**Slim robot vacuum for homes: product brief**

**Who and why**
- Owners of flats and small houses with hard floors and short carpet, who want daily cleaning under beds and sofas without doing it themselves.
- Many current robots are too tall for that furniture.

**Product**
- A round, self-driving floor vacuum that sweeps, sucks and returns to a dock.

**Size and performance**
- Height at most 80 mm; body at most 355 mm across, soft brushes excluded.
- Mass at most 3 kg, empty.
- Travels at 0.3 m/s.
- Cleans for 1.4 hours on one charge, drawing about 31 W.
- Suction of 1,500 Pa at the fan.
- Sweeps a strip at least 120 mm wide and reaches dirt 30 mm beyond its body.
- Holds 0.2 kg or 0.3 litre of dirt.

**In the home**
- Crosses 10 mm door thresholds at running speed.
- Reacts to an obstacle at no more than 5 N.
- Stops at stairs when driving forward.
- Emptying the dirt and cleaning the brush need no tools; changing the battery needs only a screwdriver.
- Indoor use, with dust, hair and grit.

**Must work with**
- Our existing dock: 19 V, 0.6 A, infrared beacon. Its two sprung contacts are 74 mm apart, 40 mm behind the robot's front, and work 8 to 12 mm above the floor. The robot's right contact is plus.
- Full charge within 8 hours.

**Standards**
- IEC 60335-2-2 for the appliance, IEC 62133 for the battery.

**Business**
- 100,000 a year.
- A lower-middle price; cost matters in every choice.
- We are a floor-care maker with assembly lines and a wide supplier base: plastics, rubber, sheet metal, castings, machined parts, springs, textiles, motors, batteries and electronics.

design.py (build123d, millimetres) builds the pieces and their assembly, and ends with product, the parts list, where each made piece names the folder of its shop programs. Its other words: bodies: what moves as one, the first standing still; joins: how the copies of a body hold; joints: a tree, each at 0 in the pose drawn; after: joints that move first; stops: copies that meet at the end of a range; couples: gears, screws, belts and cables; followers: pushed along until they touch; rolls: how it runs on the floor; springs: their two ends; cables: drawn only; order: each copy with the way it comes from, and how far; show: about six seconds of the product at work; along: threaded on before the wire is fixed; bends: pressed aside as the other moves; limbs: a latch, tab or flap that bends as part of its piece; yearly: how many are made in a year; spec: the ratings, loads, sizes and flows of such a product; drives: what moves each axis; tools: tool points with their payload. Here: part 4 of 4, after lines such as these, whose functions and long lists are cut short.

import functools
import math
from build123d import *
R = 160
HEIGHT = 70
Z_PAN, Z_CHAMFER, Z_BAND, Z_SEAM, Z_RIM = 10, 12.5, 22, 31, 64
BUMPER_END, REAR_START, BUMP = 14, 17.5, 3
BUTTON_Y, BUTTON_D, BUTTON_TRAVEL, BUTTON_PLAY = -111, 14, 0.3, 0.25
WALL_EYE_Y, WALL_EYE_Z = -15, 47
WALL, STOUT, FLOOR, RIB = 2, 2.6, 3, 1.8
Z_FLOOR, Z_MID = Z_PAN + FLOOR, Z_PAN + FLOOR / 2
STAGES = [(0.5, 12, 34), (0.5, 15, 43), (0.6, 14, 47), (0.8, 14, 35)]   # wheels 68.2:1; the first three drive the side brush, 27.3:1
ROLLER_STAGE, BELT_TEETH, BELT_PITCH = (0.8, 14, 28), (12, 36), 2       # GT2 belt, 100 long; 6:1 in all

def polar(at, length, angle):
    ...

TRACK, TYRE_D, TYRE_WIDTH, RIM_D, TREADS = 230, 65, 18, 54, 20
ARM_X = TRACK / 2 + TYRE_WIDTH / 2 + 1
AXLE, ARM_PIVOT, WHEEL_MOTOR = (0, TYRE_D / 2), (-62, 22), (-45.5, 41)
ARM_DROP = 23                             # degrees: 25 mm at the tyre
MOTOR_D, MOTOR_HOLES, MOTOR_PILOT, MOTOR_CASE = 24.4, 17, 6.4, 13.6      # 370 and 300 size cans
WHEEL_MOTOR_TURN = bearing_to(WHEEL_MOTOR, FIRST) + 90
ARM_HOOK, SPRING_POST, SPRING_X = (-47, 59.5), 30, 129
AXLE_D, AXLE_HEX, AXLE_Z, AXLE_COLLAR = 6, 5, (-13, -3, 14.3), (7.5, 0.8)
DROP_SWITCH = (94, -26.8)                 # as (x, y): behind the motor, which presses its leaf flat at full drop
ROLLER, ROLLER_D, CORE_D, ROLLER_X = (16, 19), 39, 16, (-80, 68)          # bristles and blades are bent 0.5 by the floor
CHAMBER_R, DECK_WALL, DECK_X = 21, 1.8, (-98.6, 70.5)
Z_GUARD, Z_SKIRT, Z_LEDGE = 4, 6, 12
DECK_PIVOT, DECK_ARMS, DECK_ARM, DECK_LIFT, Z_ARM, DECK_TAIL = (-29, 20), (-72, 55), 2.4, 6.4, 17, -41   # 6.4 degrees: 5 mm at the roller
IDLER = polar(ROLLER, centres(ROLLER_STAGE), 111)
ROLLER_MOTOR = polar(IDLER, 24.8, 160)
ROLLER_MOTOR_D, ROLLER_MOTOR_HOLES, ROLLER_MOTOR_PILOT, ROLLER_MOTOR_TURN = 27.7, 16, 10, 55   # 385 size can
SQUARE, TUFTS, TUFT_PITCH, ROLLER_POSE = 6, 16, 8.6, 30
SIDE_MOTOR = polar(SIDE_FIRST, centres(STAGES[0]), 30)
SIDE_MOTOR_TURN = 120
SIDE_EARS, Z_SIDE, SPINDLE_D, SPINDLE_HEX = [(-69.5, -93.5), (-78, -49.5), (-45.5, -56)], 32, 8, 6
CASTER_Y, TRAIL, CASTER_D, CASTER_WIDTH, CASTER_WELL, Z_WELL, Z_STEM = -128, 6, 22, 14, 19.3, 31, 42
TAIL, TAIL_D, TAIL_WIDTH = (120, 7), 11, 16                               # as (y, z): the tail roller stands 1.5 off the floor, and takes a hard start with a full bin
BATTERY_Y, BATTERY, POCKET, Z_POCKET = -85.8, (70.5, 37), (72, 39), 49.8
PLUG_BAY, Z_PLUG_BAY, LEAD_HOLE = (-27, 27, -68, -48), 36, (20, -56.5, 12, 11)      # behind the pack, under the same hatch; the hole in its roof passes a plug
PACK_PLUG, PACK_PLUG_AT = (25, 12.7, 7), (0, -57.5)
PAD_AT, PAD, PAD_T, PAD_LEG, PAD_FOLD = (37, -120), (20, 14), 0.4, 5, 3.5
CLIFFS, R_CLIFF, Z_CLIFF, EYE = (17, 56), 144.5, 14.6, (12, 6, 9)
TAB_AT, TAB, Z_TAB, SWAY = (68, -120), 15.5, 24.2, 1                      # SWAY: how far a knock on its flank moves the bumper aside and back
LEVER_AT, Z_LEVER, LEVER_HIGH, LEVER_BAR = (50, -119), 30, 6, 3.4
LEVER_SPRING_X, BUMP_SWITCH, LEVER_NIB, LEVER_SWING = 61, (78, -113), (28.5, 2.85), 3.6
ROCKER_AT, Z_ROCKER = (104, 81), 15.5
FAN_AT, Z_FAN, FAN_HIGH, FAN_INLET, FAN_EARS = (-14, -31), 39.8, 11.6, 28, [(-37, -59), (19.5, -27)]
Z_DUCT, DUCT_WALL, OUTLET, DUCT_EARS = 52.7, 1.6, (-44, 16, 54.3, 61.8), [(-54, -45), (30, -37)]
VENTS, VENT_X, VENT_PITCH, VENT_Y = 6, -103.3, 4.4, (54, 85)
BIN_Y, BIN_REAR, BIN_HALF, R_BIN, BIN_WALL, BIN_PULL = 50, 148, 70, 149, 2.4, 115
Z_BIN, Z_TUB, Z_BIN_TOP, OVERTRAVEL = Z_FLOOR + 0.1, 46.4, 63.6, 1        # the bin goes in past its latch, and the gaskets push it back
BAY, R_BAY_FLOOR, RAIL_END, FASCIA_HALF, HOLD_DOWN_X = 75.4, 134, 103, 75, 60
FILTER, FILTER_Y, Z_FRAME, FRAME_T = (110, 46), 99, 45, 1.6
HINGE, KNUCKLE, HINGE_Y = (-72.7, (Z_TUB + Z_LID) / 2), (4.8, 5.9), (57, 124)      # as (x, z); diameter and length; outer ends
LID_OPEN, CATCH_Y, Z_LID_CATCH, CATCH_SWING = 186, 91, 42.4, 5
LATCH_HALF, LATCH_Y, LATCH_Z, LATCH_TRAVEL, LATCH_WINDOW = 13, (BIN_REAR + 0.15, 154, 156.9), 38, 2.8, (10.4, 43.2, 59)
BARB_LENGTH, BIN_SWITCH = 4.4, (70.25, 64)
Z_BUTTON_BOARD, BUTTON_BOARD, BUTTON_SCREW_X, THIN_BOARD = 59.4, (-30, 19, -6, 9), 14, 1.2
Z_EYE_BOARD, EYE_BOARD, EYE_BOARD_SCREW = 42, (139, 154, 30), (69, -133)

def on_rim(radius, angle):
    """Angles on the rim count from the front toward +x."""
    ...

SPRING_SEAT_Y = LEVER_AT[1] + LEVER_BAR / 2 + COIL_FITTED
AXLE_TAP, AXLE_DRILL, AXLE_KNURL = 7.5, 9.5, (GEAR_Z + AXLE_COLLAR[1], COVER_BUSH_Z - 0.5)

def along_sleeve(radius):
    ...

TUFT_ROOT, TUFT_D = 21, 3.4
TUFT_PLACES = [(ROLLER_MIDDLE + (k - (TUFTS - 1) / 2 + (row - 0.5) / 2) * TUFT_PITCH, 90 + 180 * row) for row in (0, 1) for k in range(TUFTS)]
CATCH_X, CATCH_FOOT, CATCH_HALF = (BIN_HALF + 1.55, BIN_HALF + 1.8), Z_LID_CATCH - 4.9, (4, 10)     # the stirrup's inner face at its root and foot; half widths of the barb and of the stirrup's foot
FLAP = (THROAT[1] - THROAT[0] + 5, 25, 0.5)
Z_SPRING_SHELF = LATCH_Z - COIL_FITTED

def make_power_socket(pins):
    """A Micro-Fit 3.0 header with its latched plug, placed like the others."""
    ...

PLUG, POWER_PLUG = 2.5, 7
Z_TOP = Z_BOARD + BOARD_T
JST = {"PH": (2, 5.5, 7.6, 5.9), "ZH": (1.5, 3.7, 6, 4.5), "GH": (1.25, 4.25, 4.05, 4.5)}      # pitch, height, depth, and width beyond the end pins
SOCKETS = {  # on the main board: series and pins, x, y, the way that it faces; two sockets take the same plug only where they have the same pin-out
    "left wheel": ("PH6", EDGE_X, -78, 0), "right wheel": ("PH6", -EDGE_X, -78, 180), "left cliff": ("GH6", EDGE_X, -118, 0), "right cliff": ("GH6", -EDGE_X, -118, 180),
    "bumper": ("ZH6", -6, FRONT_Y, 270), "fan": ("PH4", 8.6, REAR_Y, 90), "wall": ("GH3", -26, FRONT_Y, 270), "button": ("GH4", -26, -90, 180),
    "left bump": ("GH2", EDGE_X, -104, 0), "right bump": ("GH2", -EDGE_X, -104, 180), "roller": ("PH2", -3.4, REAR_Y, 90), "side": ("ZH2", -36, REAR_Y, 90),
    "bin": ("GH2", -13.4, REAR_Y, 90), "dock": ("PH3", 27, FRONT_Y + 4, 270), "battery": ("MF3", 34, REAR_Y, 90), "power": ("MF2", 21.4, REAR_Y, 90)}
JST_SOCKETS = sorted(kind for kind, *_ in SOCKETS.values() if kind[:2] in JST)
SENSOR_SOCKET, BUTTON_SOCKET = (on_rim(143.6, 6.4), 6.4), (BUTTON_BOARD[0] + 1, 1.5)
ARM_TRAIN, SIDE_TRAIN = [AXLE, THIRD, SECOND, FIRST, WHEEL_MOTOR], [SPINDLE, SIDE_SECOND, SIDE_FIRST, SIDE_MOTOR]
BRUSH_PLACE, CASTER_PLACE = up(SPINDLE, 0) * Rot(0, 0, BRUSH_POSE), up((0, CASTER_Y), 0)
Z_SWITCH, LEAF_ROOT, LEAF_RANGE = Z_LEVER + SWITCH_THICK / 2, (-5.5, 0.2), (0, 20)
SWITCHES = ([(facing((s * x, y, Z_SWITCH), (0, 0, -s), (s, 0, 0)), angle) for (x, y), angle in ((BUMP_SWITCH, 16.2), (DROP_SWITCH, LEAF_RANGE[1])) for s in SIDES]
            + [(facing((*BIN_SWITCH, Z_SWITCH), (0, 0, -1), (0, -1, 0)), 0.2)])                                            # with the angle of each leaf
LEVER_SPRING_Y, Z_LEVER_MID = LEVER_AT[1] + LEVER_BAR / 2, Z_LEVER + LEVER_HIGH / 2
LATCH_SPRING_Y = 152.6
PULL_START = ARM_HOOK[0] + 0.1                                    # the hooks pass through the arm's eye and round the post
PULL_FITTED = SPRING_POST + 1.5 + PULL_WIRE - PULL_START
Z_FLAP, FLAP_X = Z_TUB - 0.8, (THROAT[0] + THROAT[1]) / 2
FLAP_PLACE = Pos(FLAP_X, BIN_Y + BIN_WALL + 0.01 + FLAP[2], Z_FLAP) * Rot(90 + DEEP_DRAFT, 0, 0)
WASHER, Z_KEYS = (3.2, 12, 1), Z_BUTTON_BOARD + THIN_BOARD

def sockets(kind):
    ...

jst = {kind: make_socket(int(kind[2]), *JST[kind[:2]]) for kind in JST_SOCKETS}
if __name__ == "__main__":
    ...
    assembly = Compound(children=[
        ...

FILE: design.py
        *[place * jst["ZH6"] for place in sockets("ZH6")],  # Socket ZH6
        *[place * jst["ZH2"] for place in sockets("ZH2")],  # Socket ZH2
        *[place * jst["GH6"] for place in sockets("GH6")],  # Socket GH6
        *[place * jst["GH4"] for place in sockets("GH4")],  # Socket GH4
        *[place * jst["GH3"] for place in sockets("GH3")],  # Socket GH3
        *[place * jst["GH2"] for place in sockets("GH2")],  # Socket GH2
        sockets("MF3")[0] * make_power_socket(3),  # Battery socket-1
        sockets("MF2")[0] * make_power_socket(2),  # Switch socket-1
    ])


# ================================================================ product
def of(name, *numbers):
    return [f"{name}-{n}" for n in numbers or (1,)]


def some(name, first, count):
    return of(name, *range(first, first + count))


def nth(side, count):
    """The first of a side's copies, where each side has count."""
    return 1 if side == 1 else count + 1


def made(name, material, finish, **more):
    return {name: {"folder": name.lower().replace(" ", "_"), "material": material, "finish": finish, **more}}


def bought(name, what, finish=None, grams=None, **more):
    return {name: {"bought": what, **({"finish": finish} if finish else {}), **({"grams": grams} if grams else {}), **more}}


def motor_threads(spacing, d, pitch):
    return [{"male": False, "d": d, "pitch": pitch, "from": [x, 0, 0], "to": [x, 0, -3.2]} for x in (spacing / 2, -spacing / 2)]


WHITE, GREY, DARK, BLACK, NATURAL = "#f1f1ef plastic", "#45464a plastic", "#38393c plastic", "#1d1e20 plastic", "#ece8dc plastic"
POM, NYLON, GLASS_NYLON, STEEL = "acetal (POM)", "PA6", "PA6-GF30", "cold-heading steel C10C"
WHEEL_MOTOR_NAME = "DC motor RK-370 12 V 6000 rpm 3 W with Hall encoder"
SIDE_MOTOR_NAME, ROLLER_MOTOR_NAME = "DC motor RF-300 12 V 5000 rpm 1 W", "DC motor RS-385 14.4 V 7800 rpm 8 W with knurled shaft"
FAN_NAME, SWITCH_NAME, KEY_NAME = "brushless DC motor with blower fan 14.4 V 15 W 17000 rpm 1500 Pa, driver and tacho", "microswitch D2F-FL with leaf lever", "tactile switch 6 x 6 x 4.3"
EYE_NAME, DRIVE_BEARING_NAME = "infrared reflex sensor 3.3 V, emitter with resistor and phototransistor", "sealed ball bearing 6701-2RS 12 x 18 x 4"
pieces = {}
for entry in (
        made("Chassis", "PC-ABS", DARK), made("Upper shell", "PC-ABS", GREY), made("Top panel", "ABS", WHITE), made("Front rim", "ABS", WHITE), made("Rear rim", "ABS", WHITE),
        made("Button", "PC", "#8cc0f2 plastic"), made("Bumper", "PC-ABS", GREY), made("Window", "PC", "#333437 plastic"), made("Bumper strip", "PC-ABS", GREY), made("Bumper lever", POM, NATURAL),
        made("Sensor hood", "ABS", BLACK), made("Tail roller", POM, BLACK), made("Exhaust duct", "ABS", "#74787e plastic"), made("Exhaust cover", "ABS", "#74787e plastic"), made("Exhaust filter", "foam", "black foam"),
        made("Left arm", GLASS_NYLON, BLACK), made("Right arm", GLASS_NYLON, BLACK), made("Left arm cover", GLASS_NYLON, BLACK), made("Right arm cover", GLASS_NYLON, BLACK),
        made("Left housing", GLASS_NYLON, BLACK), made("Right housing", GLASS_NYLON, BLACK), made("Motor pinion", "brass C360", "brass"), made("First gear", POM, NATURAL),
        made("Second gear", NYLON, NATURAL), made("Third gear", POM, NATURAL), made("Axle gear", NYLON, NATURAL), made("Axle", STEEL, "zinc steel"),
        made("Wheel hub", "ABS", GREY), made("Tyre", "TPE", "black rubber"), made("Wheel spring", "spring steel", "steel"), made("Return spring", "spring steel", "steel"),
        made("Caster fork", POM, BLACK), made("Caster roller", NYLON, BLACK), made("Caster stem", STEEL, "zinc steel"), made("Caster axle", STEEL, "zinc steel"),
        made("Side case", "ABS", BLACK), made("Side cover", "ABS", BLACK), made("Spindle gear", POM, NATURAL), made("Dust seal", "felt", "grey felt"), made("Brush hub", "TPU", "#2c2d2f plastic"),
        made("Brush deck", "PC-ABS", BLACK), made("Brush guard", "PC-ABS", DARK), made("Floor lip", "rubber", "black rubber"), made("Roller case", "PC-ABS", BLACK), made("Roller cover", "PC-ABS", BLACK),
        made("Motor pulley", POM, NATURAL), made("Idler pulley", POM, NATURAL), made("Drive gear", NYLON, NATURAL), made("Roller core", "ABS", GREY),
        made("Roller blade", "rubber", "#6f7378 rubber"), made("Roller plug", "ABS", GREY), made("Bearing cap", "ABS", GREY),
        made("Throat gasket", "TPE", "black rubber"), made("Outlet gasket", "foam", "black foam"), made("Fan gasket", "foam", "black foam"), made("Filter gasket", "foam", "black foam"),
        made("Duct", "ABS", "#74787e plastic"), made("Duct cover", "ABS", "#74787e plastic"), made("Bin", "ABS", "clear"), made("Bin lid", "ABS", "clear"),
        made("Filter frame", "ABS", GREY), made("Frame seal", "foam", "black foam"), made("Filter mesh", "fabric", "white fabric"), made("Foam filter", "foam", "black foam"), made("Flap", "rubber", "black rubber"),
        made("Bin fascia", "ABS", GREY), made("Bin latch", POM, DARK), made("Battery hatch", "ABS", DARK), made("Charging pad", "brass C260", "nickel", set=True),
        made("Main board", "FR4", "green"), made("Button board", "FR4", "green"), made("Sensor board", "FR4", "green"),
        *[bought(name, "TAPPING 2.9x9.5") for name in ("Shell screw", "Sensor board screw", "Retaining screw", "Housing screw", "Fan screw", "Duct screw", "Exhaust screw", "Hatch screw", "Main board screw")],
        *[bought(name, "TAPPING 2.2x6.5") for name in ("Button board screw", "Strip screw", "Case screw", "Hood screw")], *[bought(name, "TAPPING 2.9x13") for name in ("Side case screw", "Roller case screw")],
        bought("Switch screw", "TAPPING 2x10"),
        bought("Wheel motor screw", "ISO7045 M3x4"), bought("Side motor screw", "ISO7045 M2x4"), bought("Roller motor screw", "ISO7045 M2.5x4"), bought("Wheel screw", "ISO7045 M3x8"),   # all with a locking patch
        bought("Gear pin", "ISO2338 2x12"), bought("Hinge pin", "ISO8741 2x12 grooved pin"), bought("Idler pin", "ISO2338 2x14"), *[bought(name, "ISO2338 3x30") for name in ("Pivot pin", "Tail pin")],
        bought("Roller pin", "half-length grooved pin ISO 8745 3 x 14", "steel", material="steel"),
        bought("Wheel washer", "ISO7089 M3"), bought("Caster washer", "ISO7089 M4"), bought("Caster clip", "DIN6799 3.2"), bought("Retaining washer", "wide washer 3.2 x 12 x 1", "zinc steel", material="steel"),
        bought("Bearing inner", "BEARING 623"), bought("Bearing outer", "BEARING 623"), bought("Drive bearing inner", DRIVE_BEARING_NAME, "steel", 1.2), bought("Drive bearing outer", DRIVE_BEARING_NAME, "steel", 1.9),
        *[bought(name, f"sintered bronze bush {size}", "bronze", material="sintered bronze") for name, size in (("Bush", "6 x 9 x 4"), ("Spindle bush", "8 x 11 x 4"))],
        bought("Wheel motor", WHEEL_MOTOR_NAME, "steel", 42, threads=motor_threads(MOTOR_HOLES, 3, 0.5)), bought("Wheel rotor", WHEEL_MOTOR_NAME, "steel", 20),
        bought("Side motor", SIDE_MOTOR_NAME, "steel", 17, threads=motor_threads(MOTOR_HOLES, 2, 0.4)), bought("Side rotor", SIDE_MOTOR_NAME, "steel", 7),
        bought("Roller motor", ROLLER_MOTOR_NAME, "steel", 54, threads=motor_threads(ROLLER_MOTOR_HOLES, 2.5, 0.45)), bought("Roller rotor", ROLLER_MOTOR_NAME, "steel", 26),
        bought("Fan", FAN_NAME, "#5c6066 plastic", 85), bought("Impeller", FAN_NAME, BLACK, 30),
        bought("Belt", "GT2 toothed belt 100 x 4", "black rubber", 0.6, material="rubber"),
        bought("Side tuft", "tuft of nylon bristles", "#2a2a2c plastic", 0.5, material="PA6"), bought("Roller tuft", "tuft of nylon bristles", "#2a2a2c plastic", 0.1, material="PA6"),
        bought("Pleated filter", "pleated air filter cassette 110 x 46 x 7", "white paper", 12, material="paper"),
        bought("Battery", "lithium-ion battery pack 4S1P 18650 14.4 V 3200 mAh with protection board and thermistor", "#2f6fc0 plastic", 200),
        bought("Battery plug", "Micro-Fit 3.0 wire-to-wire connector 5 A, 3 pins, keyed and latched", BLACK, 2),
        bought("Microswitch", SWITCH_NAME, BLACK, 0.6), bought("Microswitch leaf", SWITCH_NAME, "steel", 0.1, material="stainless steel 304"),
        bought("Key switch", KEY_NAME, BLACK, 0.25), bought("Key plunger", KEY_NAME, BLACK, 0.05), bought("Power switch", "SWITCH rocker"),
        bought("Cliff sensor", EYE_NAME, "#0c0c0d plastic", 1.5), bought("Wall sensor", EYE_NAME, "#0c0c0d plastic", 1.5),
        *[bought(f"Socket {kind}", f"JST {kind[:2]} connector, {kind[2]} pins, socket with keyed plug", NATURAL, round(0.05 * JST[kind[:2]][0] ** 2 * int(kind[2]), 1)) for kind in JST_SOCKETS],
        *[bought(name, f"Micro-Fit 3.0 connector 5 A, {pins} pins, socket with latched plug", BLACK, 0.6 * pins) for name, pins in (("Battery socket", 3), ("Switch socket", 2))],
        bought("Sensor socket", "JST PH connector, 6 pins, upright socket with keyed plug", NATURAL, 1.2), bought("Button socket", "JST GH connector, 4 pins, socket with keyed plug", NATURAL, 0.3)):
    pieces.update(entry)
pieces["Axle"]["threads"] = [{"male": False, "d": 3, "pitch": 0.5, "from": [0, 0, AXLE_Z[0]], "to": [0, 0, AXLE_Z[0] + AXLE_TAP]}]

X, Y, Z, BACK_X, FRONT, DOWN = [1, 0, 0], [0, 1, 0], [0, 0, 1], [-1, 0, 0], [0, -1, 0], [0, 0, -1]
HANDS = [(1, 1, "left", "Left"), (-1, 2, "right", "Right")]
SOCKET_COPIES = [copy for kind in dict.fromkeys(JST_SOCKETS) for copy in some(f"Socket {kind}", 1, JST_SOCKETS.count(kind))] + of("Battery socket") + of("Switch socket")
ROLLER_TUFTS = some("Roller tuft", 1, 2 * TUFTS)


def hinge(name, on, at, axis, **more):
    return {"name": name, "type": "hinge", "on": on, "moves": name, "at": list(at), "axis": axis, **more}


def slide(name, on, at, axis, travel, **more):
    return {"name": name, "type": "slide", "on": on, "moves": name, "at": list(at), "axis": axis, "range": [0, travel], **more}


def geared(follows, drive, stage, pinion, wheel):
    return {"follows": follows, "drive": drive, "ratio": -stage[2] / stage[1], "between": [pinion, wheel]}


def put(copies, way, travel=40, **more):
    return {"put": [copies] if isinstance(copies, str) else copies, "from": way, "travel": travel, **more}


def group(name, first, *steps):
    return {"group": name, "steps": [{"put": [first]}, *steps]}


def plug(name, pin=0):
    """Where a harness leaves that socket of the main board, heading into it, and its row from pin 1 up; pin moves it along the row."""
    kind, x, y, way = SOCKETS[name]
    pitch, high, out, row = (*JST[kind[:2]][:2], PLUG, way + 90) if kind[:2] in JST else (3, 5.6, POWER_PLUG, way - 90)
    return "frame", (*polar(polar((x, y), out, way), pin * pitch, row), Z_TOP + high / 2), (*polar((0, 0), -1, way), 0), pitch, (*polar((0, 0), 1, row), 0)


def pack_plug(end):
    """Where the leads enter the battery's plug, at its -x or +x end."""
    return "frame", (PACK_PLUG_AT[0] + end * PACK_PLUG[0] / 2, PACK_PLUG_AT[1], Z_PAN + WALL + PACK_PLUG[2] / 2), BACK_X, 3, FRONT


def harness(d, colours, across, *points):
    """Cores side by side, their colours in the order of the pins. A point is body, place, heading and, where they are set, the pitch and the row; across is their row at the first point."""
    row, rows = Vector(across), []
    for _, at, way, *given in points:
        way = Vector(way).normalized()
        level = way.cross(Vector(0, 0, 1))
        if given[1:]:
            row = Vector(given[1])
        elif rows and level.length > 0.5:
            row = level * (1 if level.dot(row) >= 0 else -1)
        else:
            row -= way * row.dot(way)
        row = row.normalized()
        rows.append(row)
    colours = colours.split()
    shift = lambda k, pitch: (k - (len(colours) - 1) / 2) * (pitch[0] if pitch else d + 0.1)
    return [{"d": d, "finish": f"{colour} plastic",
             "through": [[body, [round(v, 2) for v in Vector(at) + row * shift(k, pitch)], list(way)] for (body, at, way, *pitch), row in zip(points, rows)]}
            for k, colour in enumerate(colours)]


bodies = {
    "frame": of("Chassis"),
    "bumper": [c for n in ("Bumper", "Window", "Bumper strip", "Front rim", "Sensor board", "Sensor socket", "Wall sensor") for c in of(n)] + some("Strip screw", 1, 4) + of("Sensor board screw", 1, 2)
    + of("Sensor hood", 1, 2) + of("Hood screw", 1, 2),
    "button": of("Button") + of("Key plunger"),
    "caster swivel": ["Caster fork-1", "Caster stem-1", "Caster axle-1", "Caster washer-1", "Caster clip-1"], "caster roller": of("Caster roller"), "tail roller": of("Tail roller"),
    "side brush": ["Spindle gear-1", "Brush hub-1", "Dust seal-1", *of("Side tuft", 1, 2)],
    "side second gear": ["Second gear-3"], "side first gear": ["First gear-3"], "side rotor": ["Side rotor-1", "Motor pinion-3"],
    "deck": [c for n in ("Brush deck", "Brush guard", "Floor lip", "Roller case", "Roller cover", "Roller motor", "Belt", "Idler pin", "Drive bearing outer", "Bearing outer", "Bearing cap", "Throat gasket") for c in of(n)]
    + ["Bush-5", *of("Roller motor screw", 1, 2), *some("Case screw", 7, 3), *of("Roller case screw", 1, 2)],
    "roller": ["Roller core-1", "Drive gear-1", "Roller plug-1", "Roller pin-1", "Bearing inner-1", "Drive bearing inner-1", *of("Roller blade", 1, 2), *ROLLER_TUFTS],
    "idler": of("Idler pulley"), "roller rotor": ["Roller rotor-1", "Motor pulley-1"], "fan": of("Impeller"),
    "bin": ["Bin-1", "Flap-1", "Bin fascia-1", "Return spring-3", *of("Hinge pin", 1, 2)], "latch": of("Bin latch"),
    "lid": [c for n in ("Bin lid", "Filter frame", "Filter mesh", "Foam filter", "Pleated filter", "Filter gasket") for c in of(n)] + of("Frame seal", 1, 2)}
joints = [
    slide("bumper", "frame", (0, TAB_AT[1], Z_BAND), Y, BUMP),
    slide("button", "frame", (0, BUTTON_Y, HEIGHT), DOWN, BUTTON_TRAVEL, range=[-BUTTON_PLAY, BUTTON_TRAVEL], holds_by=["Key plunger-1", "Key switch-1"]),
    hinge("caster swivel", "frame", (0, CASTER_Y, Z_WELL), Z), hinge("caster roller", "caster swivel", (0, CASTER_Y + TRAIL, CASTER_D / 2), X), hinge("tail roller", "frame", (0, *TAIL), X),
    *[hinge(name, "frame", (*at, Z_SIDE - 7), Z) for name, at in zip(("side brush", "side second gear", "side first gear", "side rotor"), SIDE_TRAIN)],
    hinge("deck", "frame", (0, *DECK_PIVOT), X, range=[0, DECK_LIFT], holds_by="load"),                # the floor lifts it; it sinks back by its weight
    hinge("roller", "deck", (0, *ROLLER), X), hinge("idler", "deck", (DECK_X[1] + 8, *IDLER), X), hinge("roller rotor", "deck", (DECK_X[1], *ROLLER_MOTOR), X),
    hinge("fan", "frame", (*FAN_AT, Z_FAN), DOWN),
    slide("bin", "frame", (0, FILTER_Y, Z_BIN), Y, BIN_PULL, range=[-OVERTRAVEL, BIN_PULL], comes_out=True, after={"latch": LATCH_TRAVEL}, holds_by=["Bin latch-1", "Upper shell-1"]),
    hinge("lid", "bin", (HINGE[0], CATCH_Y, HINGE[1]), FRONT, range=[0, LID_OPEN], after={"bin": BIN_PULL, "lid catch": CATCH_SWING}, holds_by=["Bin lid-1", "Bin-1"]),
    slide("latch", "bin", (0, LATCH_Y[1], LATCH_Z), DOWN, LATCH_TRAVEL)]
stops = [{"joint": "bumper", "at": at, "between": ["Bumper strip-1", "Chassis-1"]} for at in (0, BUMP)] + [{"joint": "deck", "at": at, "between": ["Brush deck-1", "Chassis-1"]} for at in (0, DECK_LIFT)]
stops += [{"joint": "bumper", "at": BUMP, "between": ["Bumper-1", "Upper shell-1"]}]
stops += [{"joint": "latch", "at": at, "between": ["Bin latch-1", "Bin fascia-1"]} for at in (0, LATCH_TRAVEL)] + [{"joint": "bin", "at": -OVERTRAVEL, "between": ["Bin-1", "Chassis-1"]}]
stops += [{"joint": "button", "at": -BUTTON_PLAY, "between": ["Button-1", "Top panel-1"]}, {"joint": "button", "at": BUTTON_TRAVEL, "between": ["Key plunger-1", "Key switch-1"]}]
couples = [geared("side second gear", "side brush", STAGES[2], "Second gear-3", "Spindle gear-1"), geared("side first gear", "side second gear", STAGES[1], "First gear-3", "Second gear-3"),
           geared("side rotor", "side first gear", STAGES[0], "Motor pinion-3", "First gear-3"), geared("idler", "roller", ROLLER_STAGE, "Idler pulley-1", "Drive gear-1"),
           {"follows": "roller rotor", "drive": "idler", "between": ["Motor pulley-1", "Idler pulley-1"], "belt": "Belt-1"}]
springs = [{"copy": "Return spring-3", "from": ["bin", [0, LATCH_SPRING_Y, Z_SPRING_SHELF]], "to": ["latch", [0, LATCH_SPRING_Y, LATCH_Z]]}]
joins = [[a + "-1", b + "-1", how] for a, b, how in (
    ("Top panel", "Upper shell", "glue"), ("Rear rim", "Upper shell", "glue"), ("Front rim", "Bumper", "snap"), ("Window", "Bumper", "glue"), ("Wall sensor", "Bumper", "glue"),
    ("Key switch", "Button board", "solder"), ("Button socket", "Button board", "solder"), ("Sensor socket", "Sensor board", "solder"), ("Power switch", "Chassis", "snap"),
    ("Caster stem", "Caster fork", "press"), ("Caster axle", "Caster fork", "snap"), ("Tail pin", "Chassis", "press"), ("Brush guard", "Brush deck", "snap"), ("Brush hub", "Spindle gear", "snap"), ("Floor lip", "Brush guard", "glue"),
    ("Motor pulley", "Roller rotor", "press"), ("Idler pin", "Roller case", "press"), ("Idler pin", "Roller cover", "press"), ("Roller plug", "Roller core", "weld"), ("Roller plug", "Roller pin", "overmould"),
    ("Drive bearing outer", "Roller case", "press"), ("Drive bearing inner", "Drive gear", "press"),
    ("Bearing inner", "Roller pin", "press"), ("Bearing outer", "Bearing cap", "press"), ("Throat gasket", "Brush deck", "glue"), ("Fan gasket", "Fan", "glue"), ("Outlet gasket", "Duct", "glue"),
    ("Duct cover", "Duct", "weld"), ("Exhaust cover", "Exhaust duct", "weld"), ("Exhaust filter", "Chassis", "glue"), ("Flap", "Bin", "glue"), ("Filter frame", "Bin lid", "snap"), ("Bin fascia", "Bin", "weld"),
    ("Filter gasket", "Pleated filter", "glue"), ("Battery plug", "Battery hatch", "rests"))]
# Pinions are bonded with retaining compound, which spares the motors' bearings a press: 110 N mm at 5 MPa, against 25 at stall.
joins += [["Bush-5", "Roller cover-1", "press"], ["Spindle bush-1", "Side case-1", "press"], ["Spindle bush-2", "Side cover-1", "press"], ["Motor pinion-3", "Side rotor-1", "glue"]]
for copies, holder, how in ((SOCKET_COPIES, "Main board", "solder"), (ROLLER_TUFTS, "Roller core", "press"), (of("Roller blade", 1, 2), "Roller core", "glue"), (of("Side tuft", 1, 2), "Brush hub", "overmould"),
                            (of("Gear pin", 7, 8), "Side case", "press"), (of("Gear pin", 8), "Side cover", "press"), (some("Cliff sensor", 1, 4), "Chassis", "glue"), (of("Charging pad", 1, 2), "Chassis", "stake"),
                            (of("Frame seal", 1, 2), "Filter frame", "glue"), (of("Hinge pin", 1, 2), "Bin", "press")):
    joins += [[copy, holder + "-1", how] for copy in copies]
drives = [
    {"joint": "side brush", "by": ["Side motor-1", "Side rotor-1"], "rated": 0.025, "peak": 0.07, "speed": 1080},
    {"joint": "roller", "by": ["Roller motor-1", "Roller rotor-1"], "rated": 0.035, "peak": 0.08, "speed": 7800},
    {"joint": "fan", "by": ["Fan-1", "Impeller-1"], "rated": 0.006, "peak": 0.01, "speed": 102000}]
followers, arm_steps = [], []

for side, n, hand, Hand in HANDS:
    arm, cover, housing, out, inward = f"{Hand} arm-1", f"{Hand} arm cover-1", f"{Hand} housing-1", [side, 0, 0], [-side, 0, 0]
    motor, rotor, motor_pinion, first, second, third, last, shaft, wheel_hub, rubber = (f"{name}-{n}" for name in (
        "Wheel motor", "Wheel rotor", "Motor pinion", "First gear", "Second gear", "Third gear", "Axle gear", "Axle", "Wheel hub", "Tyre"))
    pins, case_screws, motor_screws, bushes = (some(name, nth(side, count), count) for name, count in (("Gear pin", 3), ("Case screw", 3), ("Wheel motor screw", 2), ("Bush", 2)))
    train = [f"{hand} {name}" for name in ("wheel", "third gear", "second gear", "first gear", "rotor")]
    bodies.update({f"{hand} arm": [arm, cover, motor, *pins, *case_screws, *motor_screws, *bushes], f"{hand} lever": of("Bumper lever", n),
                   **dict(zip(train, ([shaft, last, wheel_hub, rubber, f"Wheel washer-{n}", f"Wheel screw-{n}"], [third], [second], [first], [rotor, motor_pinion])))})
    joints += [hinge(f"{hand} arm", "frame", (side * TRACK / 2, *ARM_PIVOT), X, range=[-ARM_DROP, 0], lifted=True),
               *[hinge(name, f"{hand} arm", (side * (TRACK / 2 if at == AXLE else ARM_X + 6), *at), X) for name, at in zip(train, ARM_TRAIN)],
               hinge(f"{hand} lever", "frame", (side * LEVER_AT[0], LEVER_AT[1], Z_LEVER_MID), [0, 0, side], range=[0, LEVER_SWING])]
    stops += [{"joint": f"{hand} arm", "at": 0, "between": [arm, housing]}, {"joint": f"{hand} arm", "at": -ARM_DROP, "between": [arm, "Chassis-1"]}]
    gears = [last, third, second, first, motor_pinion]
    couples += [geared(train[k + 1], train[k], STAGES[3 - k], gears[k + 1], gears[k]) for k in range(4)]
    followers += [{"joint": f"{hand} lever", "between": [f"Bumper lever-{n}", "Bumper-1"], "toward": -1}]
    springs += [{"copy": f"Wheel spring-{n}", "from": [f"{hand} arm", [side * SPRING_X, PULL_START, ARM_HOOK[1]]], "to": ["frame", [side * SPRING_X, PULL_START + PULL_FITTED, ARM_HOOK[1]]]},
                {"copy": f"Return spring-{n}", "from": [f"{hand} lever", [side * LEVER_SPRING_X, LEVER_SPRING_Y, Z_LEVER_MID]], "to": ["frame", [side * LEVER_SPRING_X, SPRING_SEAT_Y, Z_LEVER_MID]]}]
    joins += [[pin, arm, "press"] for pin in pins] + [[pins[2], cover, "press"], [bushes[0], arm, "press"], [bushes[1], cover, "press"], [motor_pinion, rotor, "glue"], [last, shaft, "press"], [rubber, wheel_hub, "overmould"]]
    drives += [{"joint": train[0], "by": [motor, rotor], "rated": 0.16, "peak": 0.5, "speed": 528}]
    arm_steps += [
        group(f"{hand} output", shaft, put(last, out)), group(f"{hand} cover", cover, put(bushes[1], inward)), group(f"{hand} tyre", wheel_hub, {"put": [rubber], "in_place": "poured"}),   # moulded over the hub
        group(f"{hand} drive", arm, put([bushes[0], *pins], out), put([motor, rotor], inward), put(motor_screws, out), put(motor_pinion, out), put([first, third], out), put(second, out),
              put(f"@{hand} output", out), put(f"@{hand} cover", out), put(case_screws, out), put(f"@{hand} tyre", inward), put(f"Wheel washer-{n}", inward), put(f"Wheel screw-{n}", inward), put(f"Pivot pin-{n}", inward)),
        put(f"@{hand} drive", Z, 80), put(housing, Z, 70), put(some("Housing screw", nth(side, 3), 3), Z, 60), put(f"Wheel spring-{n}", Z)]

SWITCH_USES = [("left bump", "Bumper lever-1"), ("right bump", "Bumper lever-2"), ("left drop", "Wheel motor-1"), ("right drop", "Wheel motor-2"), ("bin", "Bin-1")]
for n, ((name, presser), (place, angle)) in enumerate(zip(SWITCH_USES, SWITCHES), 1):
    bodies[f"{name} switch"] = of("Microswitch leaf", n)
    joints += [hinge(f"{name} switch", "frame", (place * Pos(*LEAF_ROOT)).position, list(place.z_axis.direction), range=[end - angle for end in LEAF_RANGE])]
    followers += [{"joint": f"{name} switch", "between": [f"Microswitch leaf-{n}", presser], "toward": 1}]

order = [
    {"put": ["Chassis-1"]}, put([*of("Charging pad", 1, 2), "Power switch-1"], DOWN), put(some("Cliff sensor", 1, 4), Z, 60),
    group("caster", "Caster fork-1", put("Caster stem-1", DOWN), put("Caster washer-1", Z)), put("@caster", DOWN), put("Caster clip-1", FRONT),
    group("caster wheel", "Caster roller-1", put("Caster axle-1", X)), put("@caster wheel", DOWN), put("Tail roller-1", DOWN), put("Tail pin-1", X),
    group("side cover", "Side cover-1", put("Spindle bush-2", Z)),
    group("side drive", "Side case-1", put(["Spindle bush-1", *of("Gear pin", 7, 8)], DOWN), put(["Side motor-1", "Side rotor-1"], Z), put(of("Side motor screw", 1, 2), DOWN), put("Motor pinion-3", DOWN),
          put(["First gear-3", "Spindle gear-1"], DOWN), put("Second gear-3", DOWN), put("@side cover", DOWN)),
    put("@side drive", Z, 60), put(some("Side case screw", 1, 3), Z, 50),
    *arm_steps,
    group("roller cover", "Roller cover-1", put("Bush-5", BACK_X)), group("belt", "Idler pulley-1", put("Belt-1", BACK_X)),
    group("roller drive", "Roller case-1", put(["Drive bearing outer-1", "Drive bearing inner-1"], X), put("Idler pin-1", X), put(["Roller motor-1", "Roller rotor-1"], BACK_X), put(of("Roller motor screw", 1, 2), X),
          put(["Drive gear-1", "Motor pulley-1"], X), put("@belt", X), put("@roller cover", X), put(some("Case screw", 7, 3), X)),
    group("deck", "Brush deck-1", put("@roller drive", X, 60), put(of("Roller case screw", 1, 2), X), put("Throat gasket-1", Y)), put("@deck", Z, 70), put(of("Retaining washer", 1, 2), Z, 50), put(of("Retaining screw", 1, 2), Z, 50),
    put(["Fan-1", "Impeller-1"], Z, 50), put(of("Fan screw", 1, 2), Z), put("Fan gasket-1", Z),
    group("duct", "Duct-1", put("Duct cover-1", Z), put("Outlet gasket-1", Y)), put("@duct", Z), put(of("Duct screw", 1, 2), Z),
    put("Exhaust filter-1", Z, 60), group("exhaust", "Exhaust duct-1", put("Exhaust cover-1", Z)), put("@exhaust", Z), put(of("Exhaust screw", 1, 2), Z),
    group("bumper", "Bumper-1", put("Window-1", FRONT), put("Bumper strip-1", DOWN), put(some("Strip screw", 1, 4), Z), put("Wall sensor-1", X)),
    put("@bumper", Z, 60), put(of("Retaining washer", 3, 4), Z, 50), put(of("Retaining screw", 3, 4), Z, 50),
    *[put([f"Microswitch-{n}", f"Microswitch leaf-{n}"], Z) for n in range(1, 6)], put(some("Switch screw", 1, 5), Z),
    put(of("Bumper lever", 1, 2), Z), put(of("Return spring", 1, 2), Z), put(of("Retaining washer", 5, 6), Z), put(of("Retaining screw", 5, 6), Z),
    group("sensors", "Sensor board-1", put("Sensor socket-1", Z), put(of("Sensor hood", 1, 2), Z), put(of("Hood screw", 1, 2), DOWN)),
    {"put": ["@sensors"], "path": [[0, 3.5, 0], [0, 0, 40]]}, put(of("Sensor board screw", 1, 2), Z),
    group("controller", "Main board-1", put(SOCKET_COPIES, Z)), put("@controller", Z), put(some("Main board screw", 1, 4), Z),
    put("Battery-1", DOWN, 50), put("Battery plug-1", DOWN), put("Battery hatch-1", DOWN), put(of("Hatch screw", 1, 2), DOWN),
    group("fascia", "Bin fascia-1", put("Bin latch-1", FRONT), put("Return spring-3", FRONT)),
    group("cassette", "Pleated filter-1", put("Filter gasket-1", Z)),
    group("lid", "Filter frame-1", put("Frame seal-1", DOWN), put("Frame seal-2", Z), put("Filter mesh-1", Z), put("Foam filter-1", Z), put("@cassette", Z), put("Bin lid-1", Z)),
    group("bin", "Bin-1", put("Flap-1", Y, 10), put("@fascia", Y), {"put": ["@lid"], "path": [[1.3, 0, 0], [0, 0, 40]]}, put("Hinge pin-1", FRONT, 20), put("Hinge pin-2", Y, 13)), put("@bin", Y, 130),
    group("keys", "Button board-1", put(["Key switch-1", "Key plunger-1", "Button socket-1"], Z)),
    group("top", "Upper shell-1", put("Top panel-1", Z), put("Rear rim-1", Z), put("Button-1", DOWN), put("@keys", DOWN), put(of("Button board screw", 1, 2), DOWN)),
    put("@top", Z, 50), put(some("Shell screw", 1, 6), DOWN, 60), put("Front rim-1", Z),
    group("cap", "Bearing cap-1", put(["Bearing outer-1", "Bearing inner-1"], X)),
    group("roller", "Roller core-1", *[put(copy, [0, *polar((0, 0), 1, 90 + ROLLER_POSE + angle)], 15) for copy, (_, angle) in zip(ROLLER_TUFTS, TUFT_PLACES)],
          *[put(f"Roller blade-{k + 1}", [0, *polar((0, 0), 1, 90 + ROLLER_POSE + 180 * k)], 15) for k in range(2)], put("Roller plug-1", BACK_X), put("Roller pin-1", BACK_X), put("@cap", BACK_X)),
    {"put": ["@roller"], "path": [[-6, 0, 0], [0, 0, -50]]},
    group("guard", "Brush guard-1", put("Floor lip-1", FRONT, 10)), put("@guard", DOWN),
    group("side brush", "Brush hub-1", *[put(f"Side tuft-{k + 1}", list((BRUSH_PLACE * Rot(0, 0, 180 * k) * along_sleeve(TUFT_ROOT).location).z_axis.direction), 20) for k in range(2)]),
    put("Dust seal-1", DOWN), put("@side brush", DOWN)]

# Rails
#   VBAT  14.4 V (16.8 full), 2.1 A running, 3.7 A peak: pack, 5 A fuse, then the rocker switch, which cuts every drive; 5 A plugs.
#   VDOCK 19 V, 0.6 A: dock, charging pads, a MAX1873 charger that holds 0.6 A and 16.8 V by itself, and so wakes a flat pack; the controller can only stop it.
#   +3V3  0.03 A: AP63203 step-down, fed through diodes from VBAT and from the dock; controller, gyro, button and buzzer.
#   +3V3S 0.2 A: switched from +3V3; every sensor. With it and the fan's supply off, the robot sleeps on under 1 mA.
# Loads and inputs
#   Wheel motors, pulsed to 12 V, 0.25 A, limited to 0.6 A: a DRV8870 bridge each, which also shorts the motor to brake; "wheel" leads, with the Hall encoder's supply and signal.
#   Roller motor, 0.55 A, limited to 1.1 A: a third DRV8870; "roller" lead. Side motor, pulsed to 12 V, 0.1 A, 0.3 A peak: a low-side MOSFET with shunt and diode; "side" lead.
#   Fan, 1 A: its own driver; switched VBAT, PWM and tacho by the "fan" lead.
#   Four cliff sensors and the wall sensor: supply, the emitter's return, which the controller pulses to take off daylight, and signal; "cliff" and "wall" leads.
#   Drop switches: an end pin and the ground of the "wheel" plugs. Bump switches, bin switch, sensor board and button: controller inputs, each by its own lead.
#   The controller stops every drive at a press on the button, and backs up only over floor that the robot has just crossed.
cables, TERMINALS = [], 10.16
for side, n, hand, _ in HANDS:
    at = lambda body, x, y, z, way, *pitch, s=side: (body, (s * x, y, z), (s * way[0], way[1], way[2]), *pitch)
    front_eye, side_eye = polar(on_rim(R_CLIFF, CLIFFS[0]), EYE[0] / 2, CLIFFS[0]), on_rim(R_CLIFF, CLIFFS[1])
    encoder, across = polar(WHEEL_MOTOR, 9, WHEEL_MOTOR_TURN + 90), (0, side, 0)      # motors and sensors are the same parts on both sides, turned round
    cables += (
        harness(1, "black white yellow green red", across, at(f"{hand} arm", ARM_X - 36.5, *encoder, BACK_X, 2), at("frame", 71, -52, 56, (0, -1, 0.3)), at("frame", 83, -61, 58, X),
                at("frame", 92, -70, 58, FRONT), at("frame", 82, -79, 57.4, BACK_X), plug(f"{hand} wheel", 0.5))                 # a loop 90 long; the arm's swing takes 13
        + harness(0.9, "blue black", BACK_X, at("frame", DROP_SWITCH[0], DROP_SWITCH[1] + 10, Z_SWITCH, Y, TERMINALS), at("frame", 95, -10, 43, Z), at("frame", 94, -32, 58, FRONT),
                  at("frame", 88, -66, 62, (-0.8, -1, 0)), plug(f"{hand} wheel", -2))
        + harness(0.9, "yellow black", X, at("frame", BUMP_SWITCH[0], BUMP_SWITCH[1] + 10, Z_SWITCH, Y, TERMINALS), at("frame", 81, -97, 44, Z), plug(f"{hand} bump"))
        + harness(0.8, "orange black white", across, at("frame", *front_eye, 21, (1, 0.3, 0), 1.25), at("frame", 68, -128.5, 18.5, (1, 0.6, 0)), at("frame", 89, -111, 29, (0.3, 0.3, 1)), plug(f"{hand} cliff", -1.5 * side))
        + harness(0.8, "orange black white", across, at("frame", *side_eye, Z_CLIFF + EYE[2], Z, 1.25), at("frame", 104, -98, 54, (-1, -0.8, 0.3)), plug(f"{hand} cliff", 1.5 * side)))
cables += (

    harness(1.5, "red white black", DOWN, ("frame", (PLUG_BAY[0] + 10, BATTERY_Y + BATTERY[1] / 2 - 0.4, 26), (0.4, 1, 0), 1.6), ("frame", (4, -62, 26), X, 1.6, FRONT),
            ("frame", (23, -60, 21), DOWN, 1.8, FRONT), pack_plug(1))                                                 # both leads have slack to draw the plug out under the robot
    + harness(1.5, "red white black", FRONT, pack_plug(-1), ("frame", (-24, -55, 24), Z, 1.8, FRONT), ("frame", (-10, -53.5, 32), X, 1.6, FRONT), ("frame", (9, -55, 30), X, 1.6, FRONT),
              ("frame", (*LEAD_HOLE[:2], Z_PLUG_BAY + 1), Z, 1.6, FRONT), ("frame", (29, -47, 51), (1, 0.5, 1), 1.6, (1, -1, 0)), plug("battery"))
    + harness(1.5, "red brown", X, ("frame", (*ROCKER_AT, Z_ROCKER + 17.1), Z, 6), ("frame", (92, 50, 54), (-0.5, -1, 0.1)), ("frame", (58, 8, 62), (-0.6, -1, 0)), ("frame", (26, -42, 62), (-0.5, -1, 0)), plug("power"))
    + harness(0.9, "blue black", Y, ("frame", (BIN_SWITCH[0] + 10, BIN_SWITCH[1], Z_SWITCH), X, TERMINALS), ("frame", (87, 52, 51), (-0.4, -1, 0.4)), ("frame", (50, 8, 62.5), (-0.6, -1, 0)),
              ("frame", (16, -46, 63), (-1, -0.6, 0)), ("frame", (-6, -55.5, 61), (-1, -0.2, -0.2)), plug("bin"))
    + harness(1.2, "red black", (0, *polar((0, 0), 1, ROLLER_MOTOR_TURN)), ("deck", (DECK_X[1] - 41, *ROLLER_MOTOR), BACK_X, ROLLER_MOTOR_D - 8), ("frame", (21, -24, 58), (0, -1, 0.5)),
              ("frame", (9, -48, 59), (-1, -0.8, 0)), plug("roller"))
    + harness(1.1, "red black yellow green", Y, ("frame", (FAN_AT[0] + 20, FAN_AT[1] - 7, Z_FAN - 15.6), X, 2), ("frame", (21, -39, 35), Z), ("frame", (15, -49, 50), (-0.6, -0.8, 1)), plug("fan"))
    + harness(1, "red black", (*polar((0, 0), -1, SIDE_MOTOR_TURN), 0), ("frame", (*SIDE_MOTOR, Z_SIDE + 16), Z, MOTOR_D - 8), ("frame", (-48, -56, 56), X), plug("side"))
    + harness(1.2, "black", X, ("frame", (PAD_AT[0], PAD_AT[1] - PAD[1] / 2 - 2, Z_FLOOR + PAD_T), Z), ("frame", (28, -131.5, 47), Z), plug("dock", 1))
    + harness(1.2, "red", X, ("frame", (-PAD_AT[0], PAD_AT[1] + PAD[1] / 2 + 2, Z_FLOOR + PAD_T), Z), ("frame", (-10, -113, 38), X), ("frame", (25, -132.5, 48), Z), plug("dock", -1))
    + harness(0.8, "red black yellow white blue green", X, ("bumper", (*SENSOR_SOCKET[0], Z_EYE_BOARD + THIN_BOARD + 6.6 + PLUG), Z, 2), ("frame", (6, -142, 60), BACK_X), plug("bumper"))
    + harness(0.8, "orange black white", BACK_X, ("bumper", (6 - R, WALL_EYE_Y - EYE[0] / 2, WALL_EYE_Z), (0.2, -1, 0), 1.25), ("frame", (-139, -54, 56), (0.8, -1, 0.1)), ("frame", (-80, -118, 60), (1, -0.8, 0)),
              ("frame", (-38, -139, 59), X), plug("wall"))
    + harness(0.8, "red white blue black", FRONT, ("frame", (BUTTON_SOCKET[0] - PLUG, BUTTON_Y + BUTTON_SOCKET[1], Z_KEYS + 1.7), BACK_X, 1.25), ("frame", (-45, -98, 62), Y, 0.9, Z),
              ("frame", (-28, -77, 63), X), ("frame", (-10, -88, 63), FRONT), ("frame", (-28, -101, 63), BACK_X), ("frame", (-38, -96, 60), (0, 1, -0.4)), plug("button")))   # a loop to lift the shell by

product = {
    "name": "Slim round robot vacuum",
    "yearly": 100000,
    "pieces": pieces, "bodies": bodies, "joins": joins, "joints": joints, "stops": stops, "couples": couples, "followers": followers, "springs": springs,
    "limbs": [{"name": "flap", "of": "Flap-1", "box": [[-FLAP[0], -FLAP[1] - 1, -1], [FLAP[0], -4, 2]], "at": list((FLAP_PLACE * Pos(0, -4, 0)).position), "axis": X, "range": [0, 60]},
              {"name": "lid catch", "of": "Bin lid-1", "box": [[BIN_HALF + 1, CATCH_Y - 11, CATCH_FOOT - 1], [BAY + 1, CATCH_Y + 11, OUTLET[3] - 1]], "at": [CATCH_X[0] + 0.8, CATCH_Y, OUTLET[3] - 1],
               "axis": FRONT, "range": [0, CATCH_SWING], "after": {"bin": BIN_PULL}}],
    "bends": [["Throat gasket-1", "Bin-1"]],
    "drives": drives,
    "tools": [{"on": "Bin-1", "at": [0, FILTER_Y, 28], "payload_kg": 0.2}],
    "rolls": {"along": FRONT, "wheels": [["left wheel", "Tyre-1"], ["right wheel", "Tyre-2"], ["caster roller", "Caster roller-1"]]},
    "cables": cables, "order": order,
    "show": [{"move": {"button": BUTTON_TRAVEL}, "seconds": 0.2}, {"move": {"button": 0}, "light": True, "seconds": 0.2},
             {"move": {"roll": 300, "side brush": 1080, "roller": 2160, "fan": 3600}, "seconds": 2, "steady": True},
             {"move": {"bumper": BUMP, "deck": DECK_LIFT}, "seconds": 0.3}, {"move": {"bumper": 0, "deck": 0, "caster swivel": 180}, "seconds": 0.4},
             {"move": {"roll": 100, "side brush": 1800, "roller": 3600, "fan": 6120}, "seconds": 1.4, "steady": True},
             {"move": {"latch": LATCH_TRAVEL}, "seconds": 0.2}, {"move": {"bin": BIN_PULL}, "seconds": 0.6}, {"move": {"lid catch": CATCH_SWING}, "seconds": 0.1}, {"move": {"lid": 110}, "seconds": 0.6},
             {"move": {"lid": 0}, "seconds": 0.5}, {"move": {"lid catch": 0}, "seconds": 0.1}, {"move": {"bin": 0}, "seconds": 0.5}, {"move": {"latch": 0}, "seconds": 0.1}],
    "spec": {"size": [None, None, HEIGHT], "volts": 14.4, "watts": 31, "run_hours": 1.4,
             "grams": 2500,
             "flows": [{"of": "air", "in": [FLAP_X, ROLLER[0] + 14, Z_SKIRT + 1], "out": [VENT_X + 3 * VENT_PITCH, sum(VENT_Y) / 2, Z_MID], "open": {"flap": 60}}]},
}
